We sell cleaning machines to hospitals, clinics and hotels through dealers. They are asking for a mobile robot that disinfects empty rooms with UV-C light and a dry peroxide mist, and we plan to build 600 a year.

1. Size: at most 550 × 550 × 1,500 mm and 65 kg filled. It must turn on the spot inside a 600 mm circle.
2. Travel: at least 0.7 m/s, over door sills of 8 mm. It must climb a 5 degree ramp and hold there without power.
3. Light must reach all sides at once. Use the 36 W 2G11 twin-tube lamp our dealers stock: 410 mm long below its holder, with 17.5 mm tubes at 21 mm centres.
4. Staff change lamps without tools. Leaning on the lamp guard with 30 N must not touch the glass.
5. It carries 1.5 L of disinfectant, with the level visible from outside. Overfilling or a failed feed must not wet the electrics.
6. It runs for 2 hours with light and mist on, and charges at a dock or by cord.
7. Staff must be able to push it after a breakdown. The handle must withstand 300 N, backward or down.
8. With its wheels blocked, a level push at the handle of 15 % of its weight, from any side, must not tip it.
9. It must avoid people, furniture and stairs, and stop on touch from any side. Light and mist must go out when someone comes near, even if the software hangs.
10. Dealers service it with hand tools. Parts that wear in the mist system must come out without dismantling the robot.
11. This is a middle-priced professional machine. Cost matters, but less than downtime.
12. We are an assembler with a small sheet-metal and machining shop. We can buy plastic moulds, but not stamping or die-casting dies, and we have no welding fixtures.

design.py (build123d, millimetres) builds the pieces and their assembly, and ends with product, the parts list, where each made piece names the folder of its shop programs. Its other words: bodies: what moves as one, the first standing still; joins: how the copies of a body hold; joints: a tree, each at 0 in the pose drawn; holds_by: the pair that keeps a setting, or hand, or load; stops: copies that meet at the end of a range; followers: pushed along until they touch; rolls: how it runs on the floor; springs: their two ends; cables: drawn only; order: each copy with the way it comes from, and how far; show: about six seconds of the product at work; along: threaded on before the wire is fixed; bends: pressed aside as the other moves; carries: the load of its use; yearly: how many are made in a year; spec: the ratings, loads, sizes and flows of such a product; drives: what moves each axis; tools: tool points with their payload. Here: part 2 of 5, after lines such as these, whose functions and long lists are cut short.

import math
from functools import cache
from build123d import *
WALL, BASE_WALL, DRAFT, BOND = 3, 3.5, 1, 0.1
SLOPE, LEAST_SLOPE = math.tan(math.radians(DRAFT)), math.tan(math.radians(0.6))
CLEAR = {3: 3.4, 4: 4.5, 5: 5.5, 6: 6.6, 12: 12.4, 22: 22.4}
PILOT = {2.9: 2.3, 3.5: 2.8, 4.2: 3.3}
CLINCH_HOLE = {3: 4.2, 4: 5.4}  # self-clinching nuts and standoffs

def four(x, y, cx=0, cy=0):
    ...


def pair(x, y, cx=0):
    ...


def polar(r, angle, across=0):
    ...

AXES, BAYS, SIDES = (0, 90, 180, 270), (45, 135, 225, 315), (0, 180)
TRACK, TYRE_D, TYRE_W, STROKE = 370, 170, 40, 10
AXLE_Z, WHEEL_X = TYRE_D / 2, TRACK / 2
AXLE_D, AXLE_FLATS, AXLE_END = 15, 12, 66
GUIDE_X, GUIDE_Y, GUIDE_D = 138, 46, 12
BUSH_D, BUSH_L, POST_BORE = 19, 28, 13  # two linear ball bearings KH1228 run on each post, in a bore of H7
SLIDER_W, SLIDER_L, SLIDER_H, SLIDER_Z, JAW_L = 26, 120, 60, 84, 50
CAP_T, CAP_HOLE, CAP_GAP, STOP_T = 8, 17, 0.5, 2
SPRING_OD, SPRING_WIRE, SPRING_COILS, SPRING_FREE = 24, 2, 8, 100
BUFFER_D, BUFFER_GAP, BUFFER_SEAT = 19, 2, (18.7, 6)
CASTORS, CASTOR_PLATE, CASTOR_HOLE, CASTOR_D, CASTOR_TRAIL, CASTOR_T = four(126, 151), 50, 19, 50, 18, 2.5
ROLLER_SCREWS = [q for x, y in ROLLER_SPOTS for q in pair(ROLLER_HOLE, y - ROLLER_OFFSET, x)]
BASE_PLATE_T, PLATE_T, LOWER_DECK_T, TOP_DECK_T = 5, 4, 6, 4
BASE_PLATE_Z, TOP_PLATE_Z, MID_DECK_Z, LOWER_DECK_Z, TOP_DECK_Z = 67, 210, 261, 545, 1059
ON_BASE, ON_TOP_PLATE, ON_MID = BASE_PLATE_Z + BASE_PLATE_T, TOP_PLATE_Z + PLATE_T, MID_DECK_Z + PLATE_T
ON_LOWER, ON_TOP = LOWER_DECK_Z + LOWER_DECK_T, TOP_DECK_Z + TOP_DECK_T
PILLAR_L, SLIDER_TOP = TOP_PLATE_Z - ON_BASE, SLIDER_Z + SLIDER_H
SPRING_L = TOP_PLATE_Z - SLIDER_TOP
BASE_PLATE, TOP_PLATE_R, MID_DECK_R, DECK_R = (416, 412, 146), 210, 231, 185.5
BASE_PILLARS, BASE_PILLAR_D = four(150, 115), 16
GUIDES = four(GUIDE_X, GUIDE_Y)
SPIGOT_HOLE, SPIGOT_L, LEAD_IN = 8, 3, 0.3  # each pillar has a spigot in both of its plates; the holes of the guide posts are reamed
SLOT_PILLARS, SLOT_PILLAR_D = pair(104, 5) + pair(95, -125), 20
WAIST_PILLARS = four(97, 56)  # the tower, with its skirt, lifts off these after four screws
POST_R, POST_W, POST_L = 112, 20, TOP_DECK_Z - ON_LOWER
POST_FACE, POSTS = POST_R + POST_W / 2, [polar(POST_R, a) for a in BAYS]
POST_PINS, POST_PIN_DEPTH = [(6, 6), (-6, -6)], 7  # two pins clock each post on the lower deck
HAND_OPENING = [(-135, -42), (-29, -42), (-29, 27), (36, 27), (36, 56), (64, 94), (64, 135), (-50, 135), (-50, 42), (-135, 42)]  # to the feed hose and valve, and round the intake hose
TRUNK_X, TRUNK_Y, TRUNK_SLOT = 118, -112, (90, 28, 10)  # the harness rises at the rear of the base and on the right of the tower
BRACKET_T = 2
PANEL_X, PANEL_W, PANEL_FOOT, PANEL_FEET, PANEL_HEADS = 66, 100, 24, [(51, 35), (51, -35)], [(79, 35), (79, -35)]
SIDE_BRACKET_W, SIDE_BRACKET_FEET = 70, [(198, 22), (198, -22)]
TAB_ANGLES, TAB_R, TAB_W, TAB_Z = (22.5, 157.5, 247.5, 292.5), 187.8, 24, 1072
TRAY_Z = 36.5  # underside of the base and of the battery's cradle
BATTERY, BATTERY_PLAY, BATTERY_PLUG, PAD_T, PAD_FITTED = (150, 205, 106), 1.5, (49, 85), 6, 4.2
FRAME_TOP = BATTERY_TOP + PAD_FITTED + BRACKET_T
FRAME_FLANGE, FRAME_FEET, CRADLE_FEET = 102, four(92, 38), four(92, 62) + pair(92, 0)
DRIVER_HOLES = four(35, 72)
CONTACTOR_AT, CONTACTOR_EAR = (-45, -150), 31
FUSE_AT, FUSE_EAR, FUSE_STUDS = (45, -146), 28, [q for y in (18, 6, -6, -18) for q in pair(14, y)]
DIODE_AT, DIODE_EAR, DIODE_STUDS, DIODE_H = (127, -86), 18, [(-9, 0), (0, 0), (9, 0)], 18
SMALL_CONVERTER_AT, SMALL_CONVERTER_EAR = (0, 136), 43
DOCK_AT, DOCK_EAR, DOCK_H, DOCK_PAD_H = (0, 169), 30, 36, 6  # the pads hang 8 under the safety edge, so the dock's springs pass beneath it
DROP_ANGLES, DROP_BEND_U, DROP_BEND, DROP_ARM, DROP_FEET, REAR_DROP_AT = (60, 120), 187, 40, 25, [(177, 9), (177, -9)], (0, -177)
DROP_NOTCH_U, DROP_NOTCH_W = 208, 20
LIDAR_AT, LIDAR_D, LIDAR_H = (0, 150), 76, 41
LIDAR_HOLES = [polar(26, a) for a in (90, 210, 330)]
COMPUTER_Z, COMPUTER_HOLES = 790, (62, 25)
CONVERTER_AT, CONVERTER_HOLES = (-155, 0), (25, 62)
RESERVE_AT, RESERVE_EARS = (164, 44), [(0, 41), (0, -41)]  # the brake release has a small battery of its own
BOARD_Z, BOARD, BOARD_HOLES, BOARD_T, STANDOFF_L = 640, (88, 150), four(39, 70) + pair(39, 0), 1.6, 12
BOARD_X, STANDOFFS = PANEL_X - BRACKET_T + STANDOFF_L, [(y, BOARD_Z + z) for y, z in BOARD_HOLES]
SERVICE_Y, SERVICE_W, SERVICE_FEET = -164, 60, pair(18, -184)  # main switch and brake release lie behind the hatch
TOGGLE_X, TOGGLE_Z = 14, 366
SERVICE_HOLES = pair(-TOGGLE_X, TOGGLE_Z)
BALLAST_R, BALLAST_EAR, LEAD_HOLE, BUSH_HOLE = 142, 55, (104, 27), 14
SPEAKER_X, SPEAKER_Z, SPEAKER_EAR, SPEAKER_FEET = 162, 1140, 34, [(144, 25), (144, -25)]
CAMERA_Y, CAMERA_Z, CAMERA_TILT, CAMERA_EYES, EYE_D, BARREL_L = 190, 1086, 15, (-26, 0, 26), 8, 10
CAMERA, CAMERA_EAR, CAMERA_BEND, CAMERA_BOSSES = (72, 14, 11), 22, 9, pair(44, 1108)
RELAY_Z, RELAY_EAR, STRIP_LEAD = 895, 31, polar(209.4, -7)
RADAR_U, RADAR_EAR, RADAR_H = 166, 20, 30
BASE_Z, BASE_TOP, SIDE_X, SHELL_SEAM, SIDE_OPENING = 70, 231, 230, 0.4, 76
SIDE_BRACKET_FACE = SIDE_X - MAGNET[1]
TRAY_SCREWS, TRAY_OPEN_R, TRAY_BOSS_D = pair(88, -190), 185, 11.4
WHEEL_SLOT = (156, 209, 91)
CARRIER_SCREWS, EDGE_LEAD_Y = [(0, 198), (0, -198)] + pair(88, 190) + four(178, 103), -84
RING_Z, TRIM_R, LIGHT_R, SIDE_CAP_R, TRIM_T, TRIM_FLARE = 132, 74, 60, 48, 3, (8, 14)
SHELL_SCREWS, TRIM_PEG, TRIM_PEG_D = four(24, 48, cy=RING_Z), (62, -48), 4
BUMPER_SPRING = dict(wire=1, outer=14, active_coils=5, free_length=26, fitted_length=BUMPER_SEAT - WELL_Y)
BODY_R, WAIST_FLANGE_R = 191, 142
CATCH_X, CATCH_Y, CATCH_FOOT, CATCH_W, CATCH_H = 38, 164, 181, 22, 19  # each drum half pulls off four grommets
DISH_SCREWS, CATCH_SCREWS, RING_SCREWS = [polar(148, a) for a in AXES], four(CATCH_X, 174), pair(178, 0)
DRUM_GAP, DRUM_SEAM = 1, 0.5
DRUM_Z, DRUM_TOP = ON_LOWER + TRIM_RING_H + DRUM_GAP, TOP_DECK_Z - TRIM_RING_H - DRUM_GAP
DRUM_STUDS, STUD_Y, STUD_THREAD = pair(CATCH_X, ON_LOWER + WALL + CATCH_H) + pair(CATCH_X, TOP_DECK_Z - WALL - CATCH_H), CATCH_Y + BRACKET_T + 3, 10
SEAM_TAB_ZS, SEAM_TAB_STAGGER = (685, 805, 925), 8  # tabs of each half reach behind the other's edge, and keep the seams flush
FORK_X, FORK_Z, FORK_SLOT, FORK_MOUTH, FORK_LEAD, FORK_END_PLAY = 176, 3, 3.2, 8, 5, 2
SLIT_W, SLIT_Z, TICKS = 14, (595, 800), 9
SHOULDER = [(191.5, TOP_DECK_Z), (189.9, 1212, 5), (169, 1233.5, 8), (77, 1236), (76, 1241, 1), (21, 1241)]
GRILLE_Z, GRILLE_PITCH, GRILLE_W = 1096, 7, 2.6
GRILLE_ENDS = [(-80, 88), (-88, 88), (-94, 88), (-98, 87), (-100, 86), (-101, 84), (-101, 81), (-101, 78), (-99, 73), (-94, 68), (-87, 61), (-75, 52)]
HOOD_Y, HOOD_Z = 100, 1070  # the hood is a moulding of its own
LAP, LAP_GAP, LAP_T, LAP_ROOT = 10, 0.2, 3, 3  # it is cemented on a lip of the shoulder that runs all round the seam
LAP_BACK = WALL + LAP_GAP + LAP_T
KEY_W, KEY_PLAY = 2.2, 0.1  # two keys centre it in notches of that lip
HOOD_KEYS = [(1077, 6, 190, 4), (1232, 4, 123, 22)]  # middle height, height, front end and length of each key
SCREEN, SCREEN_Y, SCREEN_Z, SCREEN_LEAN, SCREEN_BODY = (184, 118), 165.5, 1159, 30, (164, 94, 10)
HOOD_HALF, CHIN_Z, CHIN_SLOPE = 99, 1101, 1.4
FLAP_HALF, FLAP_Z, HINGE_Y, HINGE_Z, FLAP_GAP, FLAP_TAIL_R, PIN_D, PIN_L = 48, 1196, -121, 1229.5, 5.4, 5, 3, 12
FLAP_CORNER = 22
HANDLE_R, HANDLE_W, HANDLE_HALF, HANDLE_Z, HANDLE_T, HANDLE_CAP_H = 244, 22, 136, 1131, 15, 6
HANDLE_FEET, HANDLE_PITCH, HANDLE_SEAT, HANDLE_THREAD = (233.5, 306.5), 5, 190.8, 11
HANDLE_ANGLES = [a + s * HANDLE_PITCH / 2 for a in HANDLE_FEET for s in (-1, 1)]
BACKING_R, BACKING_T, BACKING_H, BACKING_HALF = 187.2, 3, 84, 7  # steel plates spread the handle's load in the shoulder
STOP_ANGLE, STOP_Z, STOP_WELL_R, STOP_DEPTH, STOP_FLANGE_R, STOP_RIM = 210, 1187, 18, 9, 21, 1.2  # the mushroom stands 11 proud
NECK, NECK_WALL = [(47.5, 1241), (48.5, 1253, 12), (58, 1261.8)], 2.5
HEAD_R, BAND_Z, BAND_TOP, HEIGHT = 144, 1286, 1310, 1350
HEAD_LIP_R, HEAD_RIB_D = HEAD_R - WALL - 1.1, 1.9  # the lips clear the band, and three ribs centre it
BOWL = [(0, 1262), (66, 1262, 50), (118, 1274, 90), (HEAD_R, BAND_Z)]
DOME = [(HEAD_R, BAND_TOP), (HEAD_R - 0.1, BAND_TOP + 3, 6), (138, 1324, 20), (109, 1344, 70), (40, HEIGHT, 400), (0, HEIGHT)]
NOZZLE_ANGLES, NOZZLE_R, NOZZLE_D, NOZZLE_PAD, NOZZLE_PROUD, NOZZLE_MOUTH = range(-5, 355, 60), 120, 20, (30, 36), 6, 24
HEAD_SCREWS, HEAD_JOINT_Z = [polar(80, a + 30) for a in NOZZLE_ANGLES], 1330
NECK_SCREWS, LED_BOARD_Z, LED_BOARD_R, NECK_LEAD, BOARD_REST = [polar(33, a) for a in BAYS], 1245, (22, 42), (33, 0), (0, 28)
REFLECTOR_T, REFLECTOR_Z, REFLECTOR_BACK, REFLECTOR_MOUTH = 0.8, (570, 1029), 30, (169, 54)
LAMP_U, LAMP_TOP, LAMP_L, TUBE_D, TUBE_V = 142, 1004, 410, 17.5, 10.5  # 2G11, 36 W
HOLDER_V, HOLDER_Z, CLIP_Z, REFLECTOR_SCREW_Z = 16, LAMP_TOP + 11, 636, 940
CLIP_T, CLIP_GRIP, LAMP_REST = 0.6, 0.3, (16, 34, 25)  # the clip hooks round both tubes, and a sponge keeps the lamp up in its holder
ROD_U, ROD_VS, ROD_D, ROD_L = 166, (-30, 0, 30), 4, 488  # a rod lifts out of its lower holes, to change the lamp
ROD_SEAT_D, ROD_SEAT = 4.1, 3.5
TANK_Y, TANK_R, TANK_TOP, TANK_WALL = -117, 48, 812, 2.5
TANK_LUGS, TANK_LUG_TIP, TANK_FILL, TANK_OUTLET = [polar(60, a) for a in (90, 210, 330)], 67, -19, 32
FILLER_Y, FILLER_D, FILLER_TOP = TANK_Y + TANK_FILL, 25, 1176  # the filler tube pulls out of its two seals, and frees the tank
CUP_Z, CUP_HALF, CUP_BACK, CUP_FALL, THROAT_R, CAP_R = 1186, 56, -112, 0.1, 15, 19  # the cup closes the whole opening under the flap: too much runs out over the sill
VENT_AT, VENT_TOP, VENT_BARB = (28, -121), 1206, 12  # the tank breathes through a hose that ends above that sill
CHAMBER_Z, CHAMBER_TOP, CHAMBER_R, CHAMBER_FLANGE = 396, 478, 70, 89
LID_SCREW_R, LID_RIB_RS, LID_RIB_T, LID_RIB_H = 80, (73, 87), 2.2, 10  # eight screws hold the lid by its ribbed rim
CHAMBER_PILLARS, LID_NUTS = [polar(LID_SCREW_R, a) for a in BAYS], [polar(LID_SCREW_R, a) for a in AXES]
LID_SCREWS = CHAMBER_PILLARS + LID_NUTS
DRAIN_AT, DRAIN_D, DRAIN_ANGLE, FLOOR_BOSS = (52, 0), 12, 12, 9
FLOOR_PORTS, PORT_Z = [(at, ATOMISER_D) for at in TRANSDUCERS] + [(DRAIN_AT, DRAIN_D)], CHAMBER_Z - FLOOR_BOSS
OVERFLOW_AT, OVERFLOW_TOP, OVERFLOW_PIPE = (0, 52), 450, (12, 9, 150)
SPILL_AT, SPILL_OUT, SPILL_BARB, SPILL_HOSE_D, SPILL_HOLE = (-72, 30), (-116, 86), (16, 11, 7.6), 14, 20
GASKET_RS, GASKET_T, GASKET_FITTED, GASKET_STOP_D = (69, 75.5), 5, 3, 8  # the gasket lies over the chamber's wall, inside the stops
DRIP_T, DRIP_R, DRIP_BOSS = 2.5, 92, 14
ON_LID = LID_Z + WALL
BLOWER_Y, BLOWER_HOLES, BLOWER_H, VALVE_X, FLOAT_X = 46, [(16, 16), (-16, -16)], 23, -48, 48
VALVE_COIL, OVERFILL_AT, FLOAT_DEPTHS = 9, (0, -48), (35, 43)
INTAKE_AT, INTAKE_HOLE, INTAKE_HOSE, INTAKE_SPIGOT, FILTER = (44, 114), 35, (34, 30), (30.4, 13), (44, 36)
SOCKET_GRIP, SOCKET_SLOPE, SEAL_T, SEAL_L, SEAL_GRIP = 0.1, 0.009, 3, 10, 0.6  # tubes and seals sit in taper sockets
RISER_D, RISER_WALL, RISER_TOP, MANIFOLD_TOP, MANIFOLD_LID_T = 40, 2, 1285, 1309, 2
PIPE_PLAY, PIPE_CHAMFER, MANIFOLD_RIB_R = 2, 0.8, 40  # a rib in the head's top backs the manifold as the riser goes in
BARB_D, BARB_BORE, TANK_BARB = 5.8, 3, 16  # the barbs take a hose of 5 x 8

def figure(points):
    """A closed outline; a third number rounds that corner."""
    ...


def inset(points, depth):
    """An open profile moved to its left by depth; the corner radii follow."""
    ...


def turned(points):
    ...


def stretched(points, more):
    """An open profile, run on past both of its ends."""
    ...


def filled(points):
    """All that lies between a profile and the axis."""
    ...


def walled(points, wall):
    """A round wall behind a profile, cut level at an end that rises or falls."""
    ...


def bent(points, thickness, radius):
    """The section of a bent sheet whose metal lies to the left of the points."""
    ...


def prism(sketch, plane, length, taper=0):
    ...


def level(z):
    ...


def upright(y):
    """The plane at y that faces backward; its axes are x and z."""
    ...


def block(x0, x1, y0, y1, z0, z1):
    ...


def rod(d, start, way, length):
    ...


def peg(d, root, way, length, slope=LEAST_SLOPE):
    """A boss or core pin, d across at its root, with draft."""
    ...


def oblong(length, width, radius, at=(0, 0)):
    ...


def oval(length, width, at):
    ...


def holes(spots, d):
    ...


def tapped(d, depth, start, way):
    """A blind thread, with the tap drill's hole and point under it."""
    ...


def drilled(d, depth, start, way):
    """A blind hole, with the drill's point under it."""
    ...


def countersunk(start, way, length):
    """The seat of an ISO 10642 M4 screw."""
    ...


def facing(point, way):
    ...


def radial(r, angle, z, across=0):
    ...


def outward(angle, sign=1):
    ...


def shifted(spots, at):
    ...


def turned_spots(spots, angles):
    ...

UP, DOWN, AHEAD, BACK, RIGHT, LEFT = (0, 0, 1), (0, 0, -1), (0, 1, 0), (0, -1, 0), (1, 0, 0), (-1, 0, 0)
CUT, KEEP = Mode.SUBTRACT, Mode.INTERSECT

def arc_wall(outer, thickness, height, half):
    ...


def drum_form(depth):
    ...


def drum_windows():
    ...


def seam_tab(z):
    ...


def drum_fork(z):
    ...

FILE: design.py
@cache
def make_front_drum():
    with BuildPart() as p:
        add(drum_form(0))
        add(drum_form(WALL), mode=CUT)
        add(block(-300, 300, DRUM_SEAM, 300, 0, HEIGHT), mode=KEEP)
        add(drum_windows(), mode=CUT)
        for x, z in DRUM_STUDS:
            add(peg(8.8, (x, STUD_Y + 20, z), BACK, 20) & rod(2 * BODY_R - WALL, (0, 0, 0), UP, HEIGHT))
            add(peg(PILOT[4.2], (x, STUD_Y, z), AHEAD, STUD_THREAD + 3.5), mode=CUT)
        for z in SEAM_TAB_ZS:
            add([seam_tab(z + SEAM_TAB_STAGGER), seam_tab(z - SEAM_TAB_STAGGER).mirror(Plane.YZ)])
        for fork in (drum_fork(DRUM_Z + FORK_Z), drum_fork(DRUM_TOP - FORK_Z)):
            add([fork, fork.mirror(Plane.YZ)])
    return p.part


def slit_outline(grow):
    with BuildSketch() as s:
        SlotOverall(SLIT_Z[1] - SLIT_Z[0] + 2 * grow, SLIT_W + 2 * grow, rotation=90)
    return s.sketch


def make_rear_drum():
    """Drawn facing forward, and turned round when it is fitted."""
    middle, span = sum(SLIT_Z) / 2, SLIT_Z[1] - SLIT_Z[0]
    with BuildPart() as p:
        add(make_front_drum())
        add(prism(Pos(0, middle) * slit_outline(0), upright(200), 20), mode=CUT)
        with BuildSketch() as ticks:
            with Locations((-SLIT_W, middle)):
                Rectangle(1.2, span)
            with Locations(*[(-SLIT_W - 3, SLIT_Z[0] + 0.6 + k * (span - 1.2) / TICKS) for k in range(TICKS + 1)]):
                Rectangle(6, 1.2)
        p.pending_faces.clear()
        add(prism(ticks.sketch, upright(200), 20) - rod(2 * BODY_R - 0.8, (0, 0, 0), UP, HEIGHT), mode=CUT)
    return p.part


def make_level_window():
    with BuildPart() as p:
        extrude(slit_outline(-BOND), WALL)
    return p.part


@cache
def shoulder_form(depth):
    return filled(stretched(inset(SHOULDER, depth), 4 * bool(depth)))


def hood_outline(grow):
    lean = 200 * SLOPE
    return prism(figure([(HOOD_Y - grow, HOOD_Z - grow), (260, HOOD_Z - grow - 160 * LEAST_SLOPE * (grow >= 0)), (260, HOOD_Z + 200), (HOOD_Y - grow - lean, HOOD_Z + 200)]), Plane.YZ.offset(-230), 460)


def flap_outline(grow, y):
    half = FLAP_HALF + grow
    return prism(figure([(half - 3, FLAP_Z, FLAP_CORNER + grow), (half + 1, FLAP_Z + 50), (-half - 1, FLAP_Z + 50), (3 - half, FLAP_Z, FLAP_CORNER + grow)]), upright(y), 100)


def flap_opening():
    return flap_outline(0, HINGE_Y + FLAP_GAP) + rod(6, (0, -180, FLAP_Z), BACK, 30)


def hood_opening():
    """What the lip leaves open behind the hood, with the notches of the two keys."""
    notches = [prism(oblong(KEY_W + KEY_PLAY, length + 4, 0.3, (0, y - length / 2)), level(z - high / 2 - 1), high + 4, -DRAFT) for z, high, y, length in HOOD_KEYS]
    return hood_outline(-LAP) + notches


@cache
def grille_slots():
    with BuildSketch() as s:
        for k, (y0, y1) in enumerate(GRILLE_ENDS):
            with Locations(((y0 + y1) / 2, GRILLE_Z + k * GRILLE_PITCH)):
                SlotOverall(y1 - y0, GRILLE_W)
    return prism(s.sketch, Plane.YZ.offset(150), 60) - shoulder_form(WALL + 0.3)


@cache
def shoulder_moulding():
    with BuildPart() as p:
        add(walled(SHOULDER, WALL))
        for a in (-16, 6, 174, 196):  # ribs behind the grilles
            rib = Rot(0, 0, a) * Solid.make_loft([Wire.make_polygon([(r, -w, z), (192, -w, z), (192, w, z), (r, w, z)]) for r, w, z in ((185.5, 0.6, GRILLE_Z - 6), (182, 1.8, 1225))], True)
            add(rib & shoulder_form(1.5))
        for x in (FLAP_HALF + 2.5, -FLAP_HALF - 5.5):  # forks of the hinge pin
            add(block(x, x + WALL, HINGE_Y - 4.5, HINGE_Y + 4.5, HINGE_Z - 2.5, HINGE_Z + 3.5))
            add([rod(PIN_D - 0.08, (x, HINGE_Y, HINGE_Z), RIGHT, WALL), block(x, x + WALL, HINGE_Y - 1.3, HINGE_Y + 1.3, HINGE_Z - 3, HINGE_Z)], mode=CUT)
        seat, r = SHOULDER[-1][1], NECK[0][0] - NECK_WALL - 0.2
        add(turned([(r, seat), (r - 0.1, seat + 2.5), (r - 1.7, seat + 2.5), (r - 1.8, seat)]))  # it centres the neck
        add([peg(8.4, (*at, seat), UP, LED_BOARD_Z - seat) for at in NECK_SCREWS] + [peg(5.2, (*BOARD_REST, seat), UP, LED_BOARD_Z - seat)])
        add([peg(CLEAR[4] + 0.2, (*at, seat - WALL), UP, 8) for at in NECK_SCREWS] + [rod(8, (*NECK_LEAD, seat), DOWN, WALL)], mode=CUT)
        add((hood_outline(LAP_ROOT) & shoulder_form(WALL / 2)) - shoulder_form(LAP_BACK))  # the lip under the hood
        add([hood_outline(0) - shoulder_form(WALL + LAP_GAP), hood_opening(), flap_opening()], mode=CUT)
        add([grille_slots(), grille_slots().mirror(Plane.YZ)], mode=CUT)
    return p.part


def shoulder_radius(z):
    (r0, z0), (r1, z1, _) = SHOULDER[:2]
    return r0 + (r1 - r0) * (z - z0) / (z1 - z0)


def make_shoulder():
    with BuildPart() as p:
        add(shoulder_moulding())
        add([countersunk(radial(shoulder_radius(TAB_Z), a, TAB_Z), outward(a, -1), 6) for a in TAB_ANGLES], mode=CUT)
        add([rod(CLEAR[5], radial(184, a, HANDLE_Z + HANDLE_T / 2), outward(a), 10) for a in HANDLE_ANGLES], mode=CUT)
        add(rod(2 * STOP_WELL_R, radial(180, STOP_ANGLE, STOP_Z), outward(STOP_ANGLE), 15), mode=CUT)
    return p.part


def blend_min(a, b, width):
    share = max(width - abs(a - b), 0) / width
    return min(a, b) - share * share * width / 4


def hood_radius(angle, z, depth):
    """The shoulder's round, with the screen's pod standing out of it below and cut into it above."""
    c, s = abs(polar(1, angle)[0]), polar(1, angle)[1]
    lean = math.radians(SCREEN_LEAN)
    face = lambda height: SCREEN_Y + 0.5 - (height - SCREEN_Z) * math.tan(lean)
    front = face(z) - depth / math.cos(lean)
    chin = blend_min(front, face(CHIN_Z) - (CHIN_Z - z) * CHIN_SLOPE - depth * math.hypot(1, CHIN_SLOPE), 8)
    wedge = lambda y, flare: blend_min(y / s, (y + flare * (HOOD_HALF - depth * (math.hypot(1, flare) - 1) / flare)) / (s + flare * c), 7)
    run_out = min(max(60 - abs(angle - 90), 2), 10)  # the pod's blend ends before the seam
    pod = -blend_min(depth - shoulder_radius(z), -wedge(chin, 1.7), run_out)
    return blend_min(pod, wedge(front + 1.5, 0.4), 6)


@cache
def hood_form(depth):
    angles, heights = range(22, 159, 2), range(1060, 1247, 6)
    wires = []
    for z in heights:
        points = [radial(hood_radius(a, z, depth), a, z) for a in angles]
        wires.append(Wire([Edge.make_spline(points, parameters=list(range(len(points)))), Edge.make_line(points[-1], points[0])]))
    with BuildPart() as p:
        add(Solid.make_loft(wires))
        add(Rot(0, 0, -90) * filled(inset([(300, 1040), (300, 1099), *SHOULDER[2:4], (0, 1238)], depth)), mode=KEEP)
    return p.part


def screen_plane():
    return Plane((0, SCREEN_Y, SCREEN_Z), x_dir=LEFT, z_dir=(0, *polar(1, SCREEN_LEAN)))


def camera_plane():
    """The back of the camera."""
    way = Vector(0, *polar(1, -CAMERA_TILT))
    return Plane(Vector(0, CAMERA_Y, CAMERA_Z) - way * (CAMERA[2] + BARREL_L), x_dir=LEFT, z_dir=way)


def on_camera(x, y, z=0):
    return camera_plane().from_local_coords((x, y, z))


CAMERA_SEAT = on_camera(0, CAMERA_BEND).Y


@cache
def hood_moulding():
    with BuildPart() as p:
        add(hood_form(0))
        add(hood_form(WALL), mode=CUT)
        add(hood_outline(-BOND), mode=KEEP)
        add(prism(oblong(SCREEN[0] + 1, SCREEN[1] + 1, 6.5), screen_plane().offset(-BOND), 5), mode=CUT)
        add(prism(oblong(SCREEN_BODY[0] + 3, 89, 3, (0, SCREEN_Z - 2.5)), upright(200), 75, 0.6), mode=CUT)
        for x, z in CAMERA_BOSSES:
            add(peg(6.4, (x, CAMERA_SEAT + 26, z), BACK, 26) & hood_form(WALL / 2))
            add(peg(PILOT[2.9], (x, CAMERA_SEAT, z), AHEAD, 18, 0.009), mode=CUT)
        add([prism(oblong(KEY_W, high, 0.3, (0, z)), upright(y), length, 0.6) & hood_form(WALL / 2) for z, high, y, length in HOOD_KEYS])
    return p.part


def make_hood():
    with BuildPart() as p:
        add(hood_moulding())
        add([rod(EYE_D, on_camera(x, 0, CAMERA[2]), camera_plane().z_dir, 2 * BARREL_L) for x in CAMERA_EYES], mode=CUT)
    return p.part


def flap_tail_room():
    return flap_outline(-0.5, HINGE_Y + 6) & block(-FLAP_HALF, FLAP_HALF, HINGE_Y, HINGE_Y + 6, HINGE_Z + 2, HINGE_Z + 9)


@cache
def flap_moulding():
    with BuildPart() as p:
        add(walled(SHOULDER, WALL))
        add(flap_outline(-0.5, HINGE_Y), mode=KEEP)
        add(rod(2 * FLAP_TAIL_R, (-FLAP_HALF, HINGE_Y, HINGE_Z), RIGHT, 2 * FLAP_HALF) & flap_tail_room())  # its round tail fills the gap at the hinge
        rib = figure([(HINGE_Y - 3.6, HINGE_Z + 3.5), (HINGE_Y - 6.2, HINGE_Z + 3.5), (HINGE_Y - 5.9, HINGE_Z - 4), (HINGE_Y - 3.9, HINGE_Z - 4)])
        add(prism(rib, Plane.YZ.offset(4 - FLAP_HALF), 2 * FLAP_HALF - 8))
        for x in (FLAP_HALF - 5, 2 - FLAP_HALF):  # knuckles
            knuckle = figure([(HINGE_Y, HINGE_Z + 3.5), (HINGE_Y - 9, HINGE_Z + 3.5), (HINGE_Y - 3, HINGE_Z - 3.5, 2), (HINGE_Y + 3.3, HINGE_Z - 3.5, 2.8), (HINGE_Y + 3.5, HINGE_Z + 2)])
            drafted = figure([(x + 8 * SLOPE, HINGE_Z - 4), (x + WALL - 8 * SLOPE, HINGE_Z - 4), (x + WALL, HINGE_Z + 4), (x, HINGE_Z + 4)])
            add(prism(knuckle, Plane.YZ.offset(x), WALL) & prism(drafted, upright(HINGE_Y + 10), 30))
    return p.part


def make_filler_flap():
    with BuildPart() as p:
        add(flap_moulding())
        add(rod(PIN_D, (-FLAP_HALF, HINGE_Y, HINGE_Z), RIGHT, 2 * FLAP_HALF), mode=CUT)
    return p.part


def handle_outline(depth=0):
    with BuildSketch() as grip_room:
        Circle(HANDLE_R - HANDLE_W + depth)
        with Locations((0, -220)):
            Rectangle(2 * (97 + depth), 200, mode=KEEP)
        fillet(grip_room.vertices().group_by(Axis.Y)[0], 18 + depth)
    with BuildSketch() as s:
        Circle(HANDLE_R - depth)
        with Locations((0, -220)):
            Rectangle(2 * (HANDLE_HALF - depth), 200, mode=KEEP)
        fillet(s.vertices().group_by(Axis.Y)[0], 24 - depth)
        Circle(HANDLE_SEAT + depth, mode=CUT)
        add(grip_room.sketch, mode=CUT)
    return s.sketch


def make_handle_core():
    with BuildPart() as p:
        extrude(handle_outline(), HANDLE_T)
        add([tapped(5, HANDLE_THREAD, radial(HANDLE_SEAT - 0.1, a, HANDLE_T / 2), outward(a)) for a in HANDLE_ANGLES], mode=CUT)
    return p.part


def make_handle_backing():
    with BuildPart() as p:
        add(arc_wall(BACKING_R, BACKING_T, BACKING_H, BACKING_HALF))
        add([rod(CLEAR[5], radial(BACKING_R + 1, a, BACKING_H / 2), outward(a, -1), BACKING_T + 2) for a in (270 - HANDLE_PITCH / 2, 270 + HANDLE_PITCH / 2)], mode=CUT)
    return p.part


def make_handle_cap():
    with BuildPart() as p:
        loft([level(z) * handle_outline(d) for z, d in ((0, 0.1), (2.5, 0.7), (4.5, 2), (HANDLE_CAP_H, 4.5))])
        loft([level(z) * handle_outline(d) for z, d in ((-1, 2.4), (HANDLE_CAP_H - 2.5, 5))], mode=CUT)
    return p.part


STOP_WELL = [(CLEAR[22] / 2, -STOP_DEPTH - 2), (STOP_WELL_R - 0.3, -STOP_DEPTH - 2), (STOP_WELL_R - 0.03, STOP_RIM)]
STOP_PLACE = facing(radial(shoulder_radius(STOP_Z), STOP_ANGLE, STOP_Z), outward(STOP_ANGLE))


def make_stop_well():
    """Its flange lies on the shoulder's skin and takes the blow."""
    flange = turned([(STOP_WELL_R - 1, -3), (STOP_FLANGE_R - 0.1, -3), (STOP_FLANGE_R, STOP_RIM), (STOP_WELL_R - 1, STOP_RIM)])
    with BuildPart() as p:
        add(walled(STOP_WELL, 2))
        add(flange - STOP_PLACE.inverse() * shoulder_form(-BOND / 2))
    return p.part


def make_neck():
    with BuildPart() as p:
        add(walled(NECK, NECK_WALL))
    return p.part


def make_bowl():
    floor, on_board = BOWL[0][1], LED_BOARD_Z + BOARD_T
    with BuildPart() as p:
        add(walled(BOWL, WALL))
        add(turned([(HEAD_LIP_R, BAND_Z - 0.5), (HEAD_LIP_R - 0.1, BAND_Z + 4), (HEAD_LIP_R - 2, BAND_Z + 4), (HEAD_LIP_R - 2.2, BAND_Z - 0.5)]))
        add([peg(HEAD_RIB_D, radial(HEAD_LIP_R, a, BAND_Z - 0.5), UP, 4) for a in NOZZLE_ANGLES[::2]])
        for at in HEAD_SCREWS:
            add(peg(14, (*at, floor), UP, HEAD_JOINT_Z - floor) & filled(stretched(inset(BOWL, 1), 140)))
            add([peg(9.4, (*at, floor), UP, HEAD_JOINT_Z - floor - WALL), rod(3.9, (*at, floor), UP, 80)], mode=CUT)
        for at in NECK_SCREWS:
            add(peg(8.4, (*at, floor + 1), DOWN, floor + 1 - on_board))
            add(peg(PILOT[4.2] + 0.1, (*at, on_board), UP, 20, 0.009), mode=CUT)
        add(peg(4.4, (*BOARD_REST, floor + 1), DOWN, floor + 1 - on_board))
        add(rod(RISER_D + 1, (0, 0, floor - 1), UP, WALL + 2), mode=CUT)
    return p.part


def make_head_band():
    with BuildPart() as p:
        add(turned([(HEAD_R + 0.3, BAND_Z), (HEAD_R, BAND_TOP), (HEAD_R - WALL + 0.2, BAND_TOP), (HEAD_R - WALL - 0.1, BAND_Z)]))
    return p.part


@cache
def dome_form(depth):
    return Rot(0, 0, 40) * filled(stretched(inset(DOME, depth), 5))


def make_head_top():
    with BuildPart() as p:
        add(walled(DOME, WALL))
        r = HEAD_LIP_R
        add(turned([(r - 1.2, BAND_TOP + 8), (r - 1.05, BAND_TOP - 3), (r - 0.05, BAND_TOP - 3), (r, BAND_TOP), (r + 1.8, BAND_TOP), (r + 0.3, BAND_TOP + 8)]))
        r, lid = MANIFOLD_RIB_R, MANIFOLD_TOP + MANIFOLD_LID_T
        add(turned([(r - 0.7, lid), (r + 0.7, lid), (r + 1.1, HEIGHT - 2), (r - 1.1, HEIGHT - 2)]))
        for at in HEAD_SCREWS:
            add(peg(7.4, (*at, HEIGHT), DOWN, HEIGHT - HEAD_JOINT_Z) & dome_form(1))
            add(peg(PILOT[3.5], (*at, HEAD_JOINT_Z), UP, 13.5, 0.009), mode=CUT)
        add([peg(NOZZLE_D + 1.2, radial(NOZZLE_R, a, HEIGHT), DOWN, 30) for a in NOZZLE_ANGLES], mode=CUT)
    return p.part


def nozzle_collar(depth):
    with BuildPart() as p:
        loft([level(z) * oval(*[v - 2 * depth - less for v in NOZZLE_PAD], (NOZZLE_R, 0)) for z, less in ((BAND_TOP, 0), (HEIGHT + 5, 1))], ruled=True)
        add(dome_form(depth - NOZZLE_PROUD), mode=KEEP)
    return p.part


def make_nozzle():
    """A raised collar on the dome's slope, with a funnel mouth."""
    foot, r = MANIFOLD_TOP - 4, NOZZLE_D / 2
    (r0, z0, _), (r1, z1, _) = inset(DOME, -NOZZLE_PROUD)[2:4]
    mouth, inward = Vector(NOZZLE_R, 0, z0 + (z1 - z0) * (NOZZLE_R - r0) / (r1 - r0)), Vector(z0 - z1, 0, r1 - r0).normalized()
    with BuildPart() as p:
        add(nozzle_collar(0))
        add(nozzle_collar(2.5), mode=CUT)
        add(dome_form(-BOND), mode=CUT)
        add(peg(NOZZLE_D + 0.7, (NOZZLE_R, 0, HEIGHT), DOWN, HEIGHT - MANIFOLD_TOP + 0.1, 0.009) & dome_form(1 - NOZZLE_PROUD))
        add(Pos(NOZZLE_R, 0, foot) * turned([(0, 0), (r - 0.7, 0), (r + 0.4, 3), (r + 0.4, 3.5), (r - 0.1, 4), (0, 4)]))  # a barb under the manifold's lid
        add([peg(NOZZLE_D - 4, (NOZZLE_R, 0, foot), UP, 50), peg(NOZZLE_MOUTH + 3, mouth - inward, inward, 5, 1.4)], mode=CUT)
    return p.part


# ---------------------------------------------------------------- frame
def ears(at, reach):
    return pair(reach, at[1], at[0])


def guide_lead_ins(z, way):
    return [peg(SPIGOT_HOLE + 2 * LEAD_IN, (*at, z), way, 2 * LEAD_IN, 1) for at in GUIDES]

def make_base_plate():
    x0, _, y = WHEEL_SLOT
    jaw = JAW_L / 2 + 3
    with BuildPart() as p:
        with BuildSketch():
            RectangleRounded(*BASE_PLATE)
            for side in (1, -1):
                add(figure([(side * u, v, 4) for u, v in ((240, y), (x0, y), (x0, jaw), (116, jaw), (116, -jaw), (x0, -jaw), (x0, -y), (240, -y))]), mode=CUT)
            add(holes(BASE_PILLARS + GUIDES, SPIGOT_HOLE), mode=CUT)
            add(oblong(BATTERY[0] + 4, BATTERY[1] + 14, 4, (0, -4)), mode=CUT)
            add(holes([q for at in CASTORS for q in four(CASTOR_HOLE, CASTOR_HOLE, *at)], 5), mode=CUT)
            add(holes(FRAME_FEET + CRADLE_FEET + TRAY_SCREWS + CARRIER_SCREWS + base_unit_holes() + ears(DOCK_AT, DOCK_EAR), 4), mode=CUT)
            add(holes(ROLLER_SCREWS, CLEAR[5]), mode=CUT)
            add(holes([REAR_DROP_AT], 12), mode=CUT)
            add(holes([DOCK_AT], 14), mode=CUT)
            add(holes([SPILL_OUT], SPILL_HOLE), mode=CUT)
        extrude(amount=BASE_PLATE_T)
        add(guide_lead_ins(BASE_PLATE_T, DOWN), mode=CUT)
    return p.part


def base_unit_holes():
    return ears(CONTACTOR_AT, CONTACTOR_EAR) + ears(FUSE_AT, FUSE_EAR) + ears(SMALL_CONVERTER_AT, SMALL_CONVERTER_EAR) + ears(DIODE_AT, DIODE_EAR)


def make_top_plate():
    with BuildPart() as p:
        with BuildSketch():
            Circle(TOP_PLATE_R)
            add(holes(BASE_PILLARS + GUIDES + SLOT_PILLARS, SPIGOT_HOLE), mode=CUT)
            add(holes(turned_spots(SIDE_BRACKET_FEET, SIDES), 4), mode=CUT)
            add(holes(shifted(LIDAR_HOLES, LIDAR_AT), CLEAR[3]), mode=CUT)
            add(holes([LIDAR_AT], 16), mode=CUT)
            add(holes([SPILL_AT], SPILL_HOLE), mode=CUT)
            add(oblong(*TRUNK_SLOT, (0, TRUNK_Y)), mode=CUT)
        extrude(amount=PLATE_T)
        add(guide_lead_ins(0, UP), mode=CUT)
    return p.part


def make_mid_deck():
    with BuildPart() as p:
        with BuildSketch():
            Circle(MID_DECK_R)
            for a in DROP_ANGLES:
                add(Rot(0, 0, a) * oblong(60, DROP_NOTCH_W, 4, (DROP_NOTCH_U + 30, 0)), mode=CUT)
            add(holes(SLOT_PILLARS + WAIST_PILLARS, SPIGOT_HOLE), mode=CUT)
            add(holes(CHAMBER_PILLARS, CLEAR[4]), mode=CUT)
            add(holes(four(*CONVERTER_HOLES, *CONVERTER_AT) + shifted(RESERVE_EARS, RESERVE_AT) + SERVICE_FEET + turned_spots(DROP_FEET, DROP_ANGLES), 4), mode=CUT)
            add(holes([SPILL_AT], SPILL_HOLE), mode=CUT)
            add(holes([STRIP_LEAD], BUSH_HOLE), mode=CUT)
            add(holes([INTAKE_AT], INTAKE_HOLE), mode=CUT)
            add(oblong(*TRUNK_SLOT, (0, TRUNK_Y)), mode=CUT)
        extrude(amount=PLATE_T)
    return p.part


def tower_slot():
    return Rot(0, 0, 90) * oblong(*TRUNK_SLOT, (0, -TRUNK_X))


POST_PIN_SPOTS, ROD_SPOTS = turned_spots(shifted(POST_PINS, (POST_R, 0)), BAYS), turned_spots([(ROD_U, v) for v in ROD_VS], BAYS)


def make_lower_deck():
    with BuildPart() as p:
        with BuildSketch():
            Circle(DECK_R)
            add(holes(POSTS, CLEAR[6]), mode=CUT)
            add(holes(POST_PIN_SPOTS, PIN_D + 0.1), mode=CUT)
            add(holes(WAIST_PILLARS, SPIGOT_HOLE), mode=CUT)
            add(figure([(*q, 8) for q in HAND_OPENING]), mode=CUT)
            add(holes(CATCH_SCREWS + RING_SCREWS, CLEAR[4] + 0.5), mode=CUT)
            add(holes(shifted(TANK_LUGS, (0, TANK_Y)) + PANEL_FEET, 4), mode=CUT)
            add(tower_slot(), mode=CUT)
            add(holes([(0, TANK_Y + TANK_OUTLET)], 18), mode=CUT)
            Circle(RISER_D / 2 + 1, mode=CUT)
        extrude(amount=LOWER_DECK_T)
        add([drilled(ROD_SEAT_D, ROD_SEAT, (*at, LOWER_DECK_T), DOWN) for at in ROD_SPOTS], mode=CUT)
    return p.part


def ballast_holes():
    return turned_spots([(BALLAST_R, BALLAST_EAR), (BALLAST_R, -BALLAST_EAR)], BAYS)


def radar_holes():
    return turned_spots([(RADAR_U, RADAR_EAR), (RADAR_U, -RADAR_EAR)], BAYS)


def make_top_deck():
    t = TOP_DECK_T
    root = TAB_R - 2.5 * t  # the reliefs end here, behind the bend
    with BuildPart() as p:
        with BuildSketch():
            Circle(DECK_R)
            for a in TAB_ANGLES:
                add(Rot(0, 0, a) * oblong(30, TAB_W + t, 1, (root + t / 2 + 15, 0)), mode=CUT)
                with Locations(*[polar(root + 15, a, s * (TAB_W + t) / 2) for s in (1, -1)]):
                    SlotOverall(30, t, rotation=a, mode=CUT)
            add(holes(POSTS, CLEAR[6]), mode=CUT)
            add(holes(CATCH_SCREWS + RING_SCREWS + ballast_holes() + turned_spots(SPEAKER_FEET, SIDES) + radar_holes(), CLINCH_HOLE[4]), mode=CUT)
            add(holes(PANEL_HEADS, CLEAR[4]), mode=CUT)
            add(tower_slot(), mode=CUT)
            add(holes(turned_spots([LEAD_HOLE], BAYS) + [VENT_AT], BUSH_HOLE), mode=CUT)
            add(holes([(0, FILLER_Y)], FILLER_D + 2), mode=CUT)
            Circle(RISER_D / 2 + 1, mode=CUT)
        extrude(amount=t)
        tab = prism(bent([(root - 2, 0), (TAB_R, 0), (TAB_R, 5.5 * t)], t, t), upright(TAB_W / 2), TAB_W)
        add([Rot(0, 0, a) * tab for a in TAB_ANGLES])
        add([rod(CLINCH_HOLE[4], radial(TAB_R + 1, a, TAB_Z - TOP_DECK_Z), outward(a, -1), t + 2) for a in TAB_ANGLES], mode=CUT)
    return p.part


PILLARS = {  # diameter, length between the plates, thread, its depth, diameter of the spigots
    "base": (BASE_PILLAR_D, PILLAR_L, 6, 17, SPIGOT_HOLE - 0.2),
    "guide": (GUIDE_D, PILLAR_L, 6, 17, SPIGOT_HOLE - 0.04),
    "slot": (SLOT_PILLAR_D, MID_DECK_Z - ON_TOP_PLATE, 6, 17, SPIGOT_HOLE - 0.2),
    "waist": (20, LOWER_DECK_Z - ON_MID, 6, 17, SPIGOT_HOLE - 0.2),
    "chamber": (10, CHAMBER_TOP - WALL - ON_MID - DRIP_BOSS, 4, 12, 0),
}
PILLAR_CHAMFER = 0.5


def pillar(d, length, thread, depth, spigot):
    end = SPIGOT_L if spigot else 0
    with BuildPart() as p:
        Cylinder(d / 2, length, align=(Align.CENTER, Align.CENTER, Align.MIN))
        chamfer(p.edges().filter_by(GeomType.CIRCLE), PILLAR_CHAMFER)
        if spigot:
            with Locations((0, 0, length / 2)):
                Cylinder(spigot / 2, length + 2 * end)
            rims = p.edges().filter_by(GeomType.CIRCLE).sort_by(Axis.Z)
            chamfer([rims[0], rims[-1]], LEAD_IN)
        add([tapped(thread, depth, (0, 0, -end), UP), tapped(thread, depth, (0, 0, length + end), DOWN)], mode=CUT)
    return p.part


def make_base_pillar():
    return pillar(*PILLARS["base"])


def make_guide_post():
    return pillar(*PILLARS["guide"])


def make_slot_pillar():
    return pillar(*PILLARS["slot"])


def make_waist_pillar():
    return pillar(*PILLARS["waist"])


def make_chamber_pillar():
    return pillar(*PILLARS["chamber"])


POST_HOLES, POST_THREAD, POST_SIDE_THREAD, POST_CORNER = [z - ON_LOWER for z in (CLIP_Z, REFLECTOR_SCREW_Z)], 16, 10, 1


def make_tower_post():
    with BuildPart() as p:
        with BuildSketch():
            RectangleRounded(POST_W, POST_W, POST_CORNER)
        extrude(amount=POST_L)
        add([tapped(6, POST_THREAD, (0, 0, 0), UP), tapped(6, POST_THREAD, (0, 0, POST_L), DOWN)], mode=CUT)
        add([tapped(4, POST_SIDE_THREAD, (POST_W / 2, 0, z), LEFT) for z in POST_HOLES], mode=CUT)
        add([drilled(PIN_D, POST_PIN_DEPTH, (*at, 0), UP) for at in POST_PINS], mode=CUT)
    return p.part


def make_drum_catch():
    """z = 0 on the trim ring's flange; the large hole takes a grommet."""
    with BuildPart() as p:
        extrude(Plane.YZ * bent([(CATCH_Y, CATCH_H + CATCH_W / 2), (CATCH_Y, 0), (CATCH_FOOT, 0)], BRACKET_T, BRACKET_T), CATCH_W / 2, both=True)
        add([rod(BUSH_HOLE, (0, CATCH_Y, CATCH_H), AHEAD, BRACKET_T), rod(CLEAR[4] + 0.5, (0, CATCH_SCREWS[0][1], 0), UP, BRACKET_T)], mode=CUT)
    return p.part


def panel_unit_holes():
    return four(*COMPUTER_HOLES[::-1], cy=COMPUTER_Z) + pair(RELAY_EAR, RELAY_Z)


def make_board_panel():
    """It stands between the decks, behind the drum's right seam."""
    x, t = PANEL_X, BRACKET_T
    with BuildPart() as p:
        extrude(upright(0) * bent([(x - PANEL_FOOT, ON_LOWER), (x, ON_LOWER), (x, TOP_DECK_Z - t), (x - t + PANEL_FOOT, TOP_DECK_Z - t)], t, t), PANEL_W / 2, both=True)
        add([rod(CLEAR[4], (*at, ON_LOWER), UP, t) for at in PANEL_FEET] + [rod(CLINCH_HOLE[4], (*at, TOP_DECK_Z), DOWN, t) for at in PANEL_HEADS], mode=CUT)
        add([rod(CLINCH_HOLE[3], (x, *at), LEFT, t) for at in STANDOFFS] + [rod(CLINCH_HOLE[4], (x, *at), LEFT, t) for at in panel_unit_holes()], mode=CUT)
    return p.part


def make_side_bracket():
    face, top = SIDE_BRACKET_FACE, ON_TOP_PLATE + BRACKET_T
    with BuildPart() as p:
        extrude(upright(0) * bent([(face, BASE_Z + 4), (face, top), (188, top)], BRACKET_T, BRACKET_T), SIDE_BRACKET_W / 2, both=True)
        add([rod(CLEAR[4], (*at, top), DOWN, BRACKET_T) for at in SIDE_BRACKET_FEET], mode=CUT)
        add([rod(CLINCH_HOLE[4], (face, y, z), LEFT, BRACKET_T) for y, z in SHELL_SCREWS], mode=CUT)
        add(rod(14, (face, 0, RING_Z + 28), LEFT, BRACKET_T), mode=CUT)
    return p.part


FRAME_H, CRADLE_H = FRAME_TOP - BRACKET_T - ON_BASE, BASE_PLATE_Z - TRAY_Z - BRACKET_T


def battery_strap(top, half, feet):
    """A hat section over the battery, with a lip at each end."""
    x, y, t = BATTERY[0] / 2 + BATTERY_PLAY, BATTERY[1] / 2 + BATTERY_PLAY, BRACKET_T
    with BuildPart() as p:
        extrude(upright(0) * bent([(-FRAME_FLANGE, 0), (-x, 0), (-x, top), (x, top), (x, 0), (FRAME_FLANGE, 0)], t, t), half, both=True)
        extrude(Plane.YZ * bent([(-y, top - 22), (-y, top), (y, top), (y, top - 22)], t, t), 30, both=True)
        extrude(holes(feet, CLEAR[4]), t, mode=CUT)
    return p.part


def make_battery_frame():
    with BuildPart() as p:
        add(battery_strap(FRAME_H, 82, FRAME_FEET))
        extrude(level(FRAME_H) * holes(DRIVER_HOLES, CLINCH_HOLE[4]), BRACKET_T, mode=CUT)
    return p.part


def make_battery_cradle():
    """Drawn upside down: it hangs under the base plate, and comes away with the battery."""
    return battery_strap(CRADLE_H, 72, CRADLE_FEET)


def make_battery_pad():
    with BuildPart() as p:
        extrude(oblong(BATTERY[0] - 10, BATTERY[1] - 80, 8), PAD_T)
    return p.part


def make_service_bracket():
    with BuildPart() as p:
        extrude(Plane.YZ * bent([(-196, ON_MID), (SERVICE_Y, ON_MID), (SERVICE_Y, TOGGLE_Z + 14)], BRACKET_T, BRACKET_T), SERVICE_W / 2, both=True)
        add([rod(CLEAR[4], (*at, ON_MID), UP, BRACKET_T) for at in SERVICE_FEET], mode=CUT)
        add([rod(CLEAR[12], (x, SERVICE_Y, z), BACK, BRACKET_T) for x, z in SERVICE_HOLES], mode=CUT)
    return p.part


DROP_SEAT = Pos(DROP_BEND_U, 0, ON_MID) * Rot(0, -DROP_BEND, 0) * Pos(DROP_ARM, 0)


def make_sensor_bracket():
    u, z = polar(DROP_ARM + 11, DROP_BEND)
    with BuildPart() as p:
        extrude(upright(0) * bent([(DROP_BEND_U - 18, ON_MID), (DROP_BEND_U, ON_MID), (DROP_BEND_U + u, ON_MID + z)], BRACKET_T, BRACKET_T), 15, both=True)
        add([rod(CLEAR[4], (*at, ON_MID), UP, BRACKET_T) for at in DROP_FEET], mode=CUT)
        add(DROP_SEAT * rod(CLEAR[12], (0, 0, 0), UP, BRACKET_T), mode=CUT)
    return p.part


def make_speaker_bracket():
    with BuildPart() as p:
        extrude(upright(0) * bent([(134, ON_TOP), (SPEAKER_X, ON_TOP), (SPEAKER_X, SPEAKER_Z + 32)], BRACKET_T, BRACKET_T), SPEAKER_EAR + 6, both=True)
        add([rod(CLEAR[4], (*at, ON_TOP), UP, BRACKET_T) for at in SPEAKER_FEET], mode=CUT)
        add([rod(d, (SPEAKER_X, y, SPEAKER_Z), LEFT, BRACKET_T) for d, y in ((50, 0), (CLINCH_HOLE[3], SPEAKER_EAR), (CLINCH_HOLE[3], -SPEAKER_EAR))], mode=CUT)
    return p.part


def make_camera_bracket():
    """It is screwed into the hood, so that the lenses stay in their holes."""
    (x, top), corner, low = CAMERA_BOSSES[0], on_camera(0, CAMERA_BEND), on_camera(0, -CAMERA[1] / 2 - 1)
    with BuildPart() as p:
        extrude(Plane.YZ * bent([(low.Y, low.Z), (corner.Y, corner.Z), (CAMERA_SEAT, top + 5)], BRACKET_T, BRACKET_T), x + 6, both=True)
        add([rod(CLEAR[3], (x, CAMERA_SEAT, z), BACK, BRACKET_T) for x, z in CAMERA_BOSSES], mode=CUT)
        add([rod(d, on_camera(x, 0), -camera_plane().z_dir, BRACKET_T) for d, x in ((6, 0), (CLEAR[3], CAMERA_EAR), (CLEAR[3], -CAMERA_EAR))], mode=CUT)
    return p.part


# ---------------------------------------------------------------- suspension
SEAT_ROOF, SEAT_W = AXLE_Z + AXLE_FLATS / 2 - SLIDER_Z, AXLE_D + 0.1
JAW_Z, CAP_THREAD = SEAT_ROOF - AXLE_FLATS + CAP_GAP, 14


def make_slider():
    """z = 0 under the ears; the axle lies along x in the jaw."""
    with BuildPart() as p:
        Box(SLIDER_W, SLIDER_L, SLIDER_H, align=(Align.CENTER, Align.CENTER, Align.MIN))
        with BuildSketch():
            Rectangle(SLIDER_W, JAW_L)
        extrude(amount=JAW_Z)
        with BuildSketch(level(JAW_Z)):
            Rectangle(SLIDER_W, SEAT_W)
        extrude(amount=SEAT_ROOF - JAW_Z, mode=CUT)
        r, shoulder = BUSH_D / 2, 2 * BUSH_L
        bore = turned([(0, 0), (r + 0.5, 0), (r, 0.5), (r, shoulder), (POST_BORE / 2, shoulder), (POST_BORE / 2, SLIDER_H), (0, SLIDER_H)])
        add([Pos(0, y) * bore for y in (GUIDE_Y, -GUIDE_Y)], mode=CUT)
        add(rod(BUFFER_SEAT[0], (0, 0, SLIDER_H), DOWN, BUFFER_SEAT[1]), mode=CUT)
        add([tapped(6, CAP_THREAD, (0, y, JAW_Z), UP) for y in (CAP_HOLE, -CAP_HOLE)], mode=CUT)
    return p.part


def make_axle_cap():
    with BuildPart() as p:
        with BuildSketch():
            RectangleRounded(SLIDER_W, JAW_L, 3)
            add(holes([(0, CAP_HOLE), (0, -CAP_HOLE)], CLEAR[6]), mode=CUT)
        extrude(amount=CAP_T)
    return p.part


def tube(outer, inner, length):
    with BuildPart() as p:
        with BuildSketch():
            Circle(outer / 2)
            Circle(inner / 2, mode=CUT)
        extrude(amount=length)
    return p.part


SLEEVE, BUFFER_L = (18, 13, SPRING_L - STROKE), SPRING_L - BUFFER_GAP + BUFFER_SEAT[1]


def make_stop_sleeve():
    return tube(*SLEEVE)


def make_wheel_buffer():
    with BuildPart() as p:
        Cylinder(BUFFER_D / 2, BUFFER_L, align=(Align.CENTER, Align.CENTER, Align.MIN))
    return p.part


def make_stop_washer():
    return tube(24, GUIDE_D + 0.2, STOP_T)


def make_wheel_spring():
    return tube(SPRING_OD, SPRING_OD - 2 * SPRING_WIRE, SPRING_L)


def make_bumper_spring():
    return tube(BUMPER_SPRING["outer"], BUMPER_SPRING["outer"] - 2 * BUMPER_SPRING["wire"], BUMPER_SPRING["fitted_length"])


# ---------------------------------------------------------------- lamp bays
def make_reflector():
    (z0, z1), (u, v), t = REFLECTOR_Z, REFLECTOR_MOUTH, REFLECTOR_T
    root, gap = REFLECTOR_BACK - 3, 3
    with BuildPart() as p:
        extrude(level(z0 + gap) * bent([(u, v), (POST_FACE, REFLECTOR_BACK), (POST_FACE, -REFLECTOR_BACK), (u, -v)], t, 1), z1 - z0 - 2 * gap)
        ends = prism(bent([(u + 1, z1), (POST_FACE, z1), (POST_FACE, z0), (u + 1, z0)], t, 1), upright(v), 2 * v)
        half = [(POST_FACE - 1, root), (POST_FACE + 4, root), (u + 1, v - 3.5)]
        add(ends & prism(figure(half + [(x, -y) for x, y in half[::-1]]), level(z0), z1 - z0))
        extrude(level(z0) * holes([(ROD_U, y) for y in ROD_VS], ROD_D + 0.3), z1 - z0, mode=CUT)
        add(rod(12, (LAMP_U - 4, 12, z1), DOWN, t), mode=CUT)
        add([rod(CLEAR[4], (POST_FACE, 0, z), RIGHT, t) for z in (CLIP_Z, REFLECTOR_SCREW_Z)], mode=CUT)
        add([rod(CLEAR[3], (POST_FACE, y, HOLDER_Z), RIGHT, t) for y in (HOLDER_V, -HOLDER_V)], mode=CUT)
    return p.part


def make_guard_rod():
    with BuildPart() as p:
        Cylinder(ROD_D / 2, ROD_L, align=(Align.CENTER, Align.CENTER, Align.MIN))
    return p.part


def make_lamp_rest():
    with BuildPart() as p:
        extrude(oblong(*LAMP_REST[:2], 4), LAMP_REST[2])
    return p.part


# ---------------------------------------------------------------- mist unit
TANK_H = TANK_TOP - ON_LOWER - WALL
TANK = [(TANK_R, 0), (TANK_R - TANK_H * 0.0095, TANK_H, 8), (0, TANK_H)]


def tank_flange():
    with BuildSketch() as s:
        Circle(TANK_R + 4)
        with PolarLocations(TANK_LUG_TIP - 13, 3, 90):
            SlotOverall(26, 14)
        add(holes(TANK_LUGS, CLEAR[4]), mode=CUT)
    return s.sketch


def socket(bore, root, length):
    """A boss that a tube is pushed into, and its bore."""
    return peg(bore + 5, root, UP, length), [peg(bore - SOCKET_GRIP, root, UP, length, -SOCKET_SLOPE), peg(bore - 1.2, (root[0], root[1], root[2] + length - 0.8), UP, 0.8, -1.2)]


def seal_seat(pipe):
    return pipe + 2 * SEAL_T - SEAL_GRIP


def barb(at, length, d=BARB_D, bore=BARB_BORE):
    """A hose nipple that points down from z = 0, and its bore."""
    r = d / 2
    return Pos(*at) * turned([(0, 0), (r + 0.15, 0), (r, 5 - length), (r + 0.25, 4 - length), (r - 0.4, -length), (0, -length)]), peg(bore + 0.4, (*at, WALL), DOWN, WALL + length)


TANK_VENT = Pos(VENT_AT[0], VENT_AT[1] - TANK_Y, TANK_H) * Rot(180, 0, 0)


def make_tank():
    boss, bore = socket(seal_seat(FILLER_D), (0, TANK_FILL, TANK_H), SEAL_L + 1)
    nipple, vent = barb((0, 0), VENT_BARB)
    with BuildPart() as p:
        add(filled(TANK))
        extrude(tank_flange(), WALL)
        add(filled(stretched(inset(TANK, TANK_WALL), 1)), mode=CUT)
        add([boss, TANK_VENT * nipple])
        add([*bore, TANK_VENT * vent, rod(FILLER_D - 4, (0, TANK_FILL, TANK_H), DOWN, 3)], mode=CUT)
    return p.part


def make_tank_floor():
    nipple, bore = barb((0, TANK_OUTLET), TANK_BARB)
    with BuildPart() as p:
        extrude(tank_flange(), WALL)
        add(nipple)
        add(bore, mode=CUT)
    return p.part


FILLER_TUBE, RISER = (FILLER_D, FILLER_D - 4, FILLER_TOP - PIPE_PLAY - TANK_TOP), (RISER_D, RISER_D - 2 * RISER_WALL, RISER_TOP - PIPE_PLAY - ON_LID)


def pipe(outer, inner, length):
    """A tube with a lead-in for the seal at each end."""
    with BuildPart() as p:
        add(tube(outer, inner, length))
        chamfer(p.edges().filter_by(GeomType.CIRCLE).group_by(SortBy.RADIUS)[-1], PIPE_CHAMFER)
    return p.part


def make_filler_tube():
    return pipe(*FILLER_TUBE)


def make_riser():
    return pipe(*RISER)


def make_overflow_pipe():
    return tube(*OVERFLOW_PIPE)


@cache
def cup_form(grow):
    """The room in the filler cup, grown outward; its floor falls to the throat."""
    floor = CUP_Z - grow
    with BuildPart() as p:
        add(prism(oblong(2 * (CUP_HALF + grow), 120 + 2 * grow, 5 + grow, (0, CUP_BACK - 60)), level(CUP_Z - 8), 70, -DRAFT))
        add(Pos(0, FILLER_Y) * Rot(0, 0, 90) * filled([(CAP_R + 1, floor), (CAP_R + 121, floor + 120 * CUP_FALL), (CAP_R + 121, CUP_Z + 60)]), mode=KEEP)
    return p.part


def make_filler_cup():
    """Its rim is cemented to the inside of the shoulder, all round the flap's opening."""
    r, roof, bore = seal_seat(FILLER_D) / 2, FILLER_TOP, FILLER_D / 2 - 2
    with BuildPart() as p:
        add(cup_form(WALL))
        add(cup_form(0), mode=CUT)
        add(shoulder_form(WALL + BOND), mode=KEEP)
        add(Pos(0, FILLER_Y) * turned([(bore, CUP_Z - 1), (bore, roof), (r, roof), (r + 11 * SOCKET_SLOPE, roof - 11), (r + 0.8, roof - 12), (r + 2.2, roof - 12), (r + 2.6, CUP_Z - 1)]))
        add(peg(2 * THROAT_R, (0, FILLER_Y, CUP_Z), DOWN, CUP_Z - roof - 2.4), mode=CUT)
        add([peg(8.4, (*VENT_AT, CUP_Z), UP, VENT_TOP - CUP_Z), Pos(0, 0, CUP_Z - 1) * barb(VENT_AT, VENT_BARB + 1)[0]])
        add(peg(BARB_BORE + 0.7, (*VENT_AT, VENT_TOP), DOWN, VENT_TOP - CUP_Z + VENT_BARB + 2), mode=CUT)
    return p.part


def make_filler_cap():
    """z = 0 on the cup's floor; a ring seals it in the throat."""
    r = THROAT_R
    with BuildPart() as p:
        add(turned([(0, 12), (0, 14), (9, 14), (9.2, 2), (CAP_R - 0.04, 2), (CAP_R, 0), (r, 0), (r - 0.05, -3), (r + 0.4, -4), (r - 0.8, -6), (r - 2, -6), (r - 2.1, 0), (7.2, 0), (7, 12)]))
    return p.part


CHAMBER_H = CHAMBER_TOP - CHAMBER_Z
CHAMBER = [(0, 0), (CHAMBER_R, 0, 6), (CHAMBER_R + (CHAMBER_H - WALL) * SLOPE, CHAMBER_H - WALL), (CHAMBER_FLANGE, CHAMBER_H - WALL)]


def mist_chamber_moulding():
    with BuildPart() as p:
        add(walled(CHAMBER, WALL))
        add([peg(GASKET_STOP_D, (*at, CHAMBER_H), UP, GASKET_FITTED) for at in LID_SCREWS])  # the lid is screwed down on these
        add([peg(d + 6, (*at, 0), DOWN, FLOOR_BOSS) for at, d in FLOOR_PORTS] + [peg(OVERFLOW_PIPE[0] + 5, (*OVERFLOW_AT, WALL), UP, 5)])
        add([peg(d - 1.8, (*at, -FLOOR_BOSS), UP, FLOOR_BOSS + WALL) for at, d in FLOOR_PORTS], mode=CUT)
        add(peg(OVERFLOW_PIPE[0] + 0.1, (*OVERFLOW_AT, WALL + 5), DOWN, WALL + 5), mode=CUT)
        extrude(level(CHAMBER_H - WALL) * holes(LID_SCREWS, CLEAR[4]), WALL + GASKET_FITTED, mode=CUT)
    return p.part


def make_mist_chamber():
    with BuildPart() as p:
        add(mist_chamber_moulding())
        add([rod(d, (*at, -FLOOR_BOSS), UP, FLOOR_BOSS + WALL) for at, d in FLOOR_PORTS], mode=CUT)
    return p.part


def make_chamber_gasket():
    return tube(2 * GASKET_RS[1], 2 * GASKET_RS[0], GASKET_T)


LID_PORTS, PORT_D, PORT_H = [(VALVE_X, 0), (FLOAT_X, 0), OVERFILL_AT], 10, 12  # M10 x 1, for the feed valve and the two float switches


def chamber_lid_moulding():
    boss, bore = socket(seal_seat(RISER_D), (0, 0, WALL), SEAL_L + 1)
    with BuildPart() as p:
        with BuildSketch():
            Circle(CHAMBER_FLANGE)
            add(holes(LID_SCREWS, CLEAR[4]), mode=CUT)
            add(holes([(0, BLOWER_Y)], 35), mode=CUT)
            Circle(RISER_D / 2 - RISER_WALL, mode=CUT)
        extrude(amount=WALL)
        root, tip, top = LID_RIB_T / 2, LID_RIB_T / 2 - LID_RIB_H * SLOPE, WALL + LID_RIB_H
        add([turned([(r - root, WALL), (r + root, WALL), (r + tip, top), (r - tip, top)]) for r in LID_RIB_RS])
        web = prism(figure(four((LID_RIB_RS[1] - LID_RIB_RS[0]) / 2, root, LID_SCREW_R)), level(WALL), LID_RIB_H, DRAFT)
        add([Rot(0, 0, a + 22.5) * web for a in AXES + BAYS])
        add([boss] + [peg(PORT_D + 6.4, (*at, WALL), UP, PORT_H - WALL) for at in LID_PORTS])
        add(bore + [peg(PORT_D - 1.4, (*at, PORT_H), DOWN, PORT_H) for at in LID_PORTS], mode=CUT)
        for at in shifted(BLOWER_HOLES, (0, BLOWER_Y)):
            add(peg(6.4, (*at, 0), DOWN, 9.5))
            add(peg(PILOT[2.9], (*at, WALL), DOWN, 10.5, 0.009), mode=CUT)
    return p.part


def make_chamber_lid():
    with BuildPart() as p:
        add(chamber_lid_moulding())
        extrude(holes(LID_PORTS, PORT_D), PORT_H, mode=CUT)
    return p.part


BAFFLE_H, BAFFLE_R = 22, 26
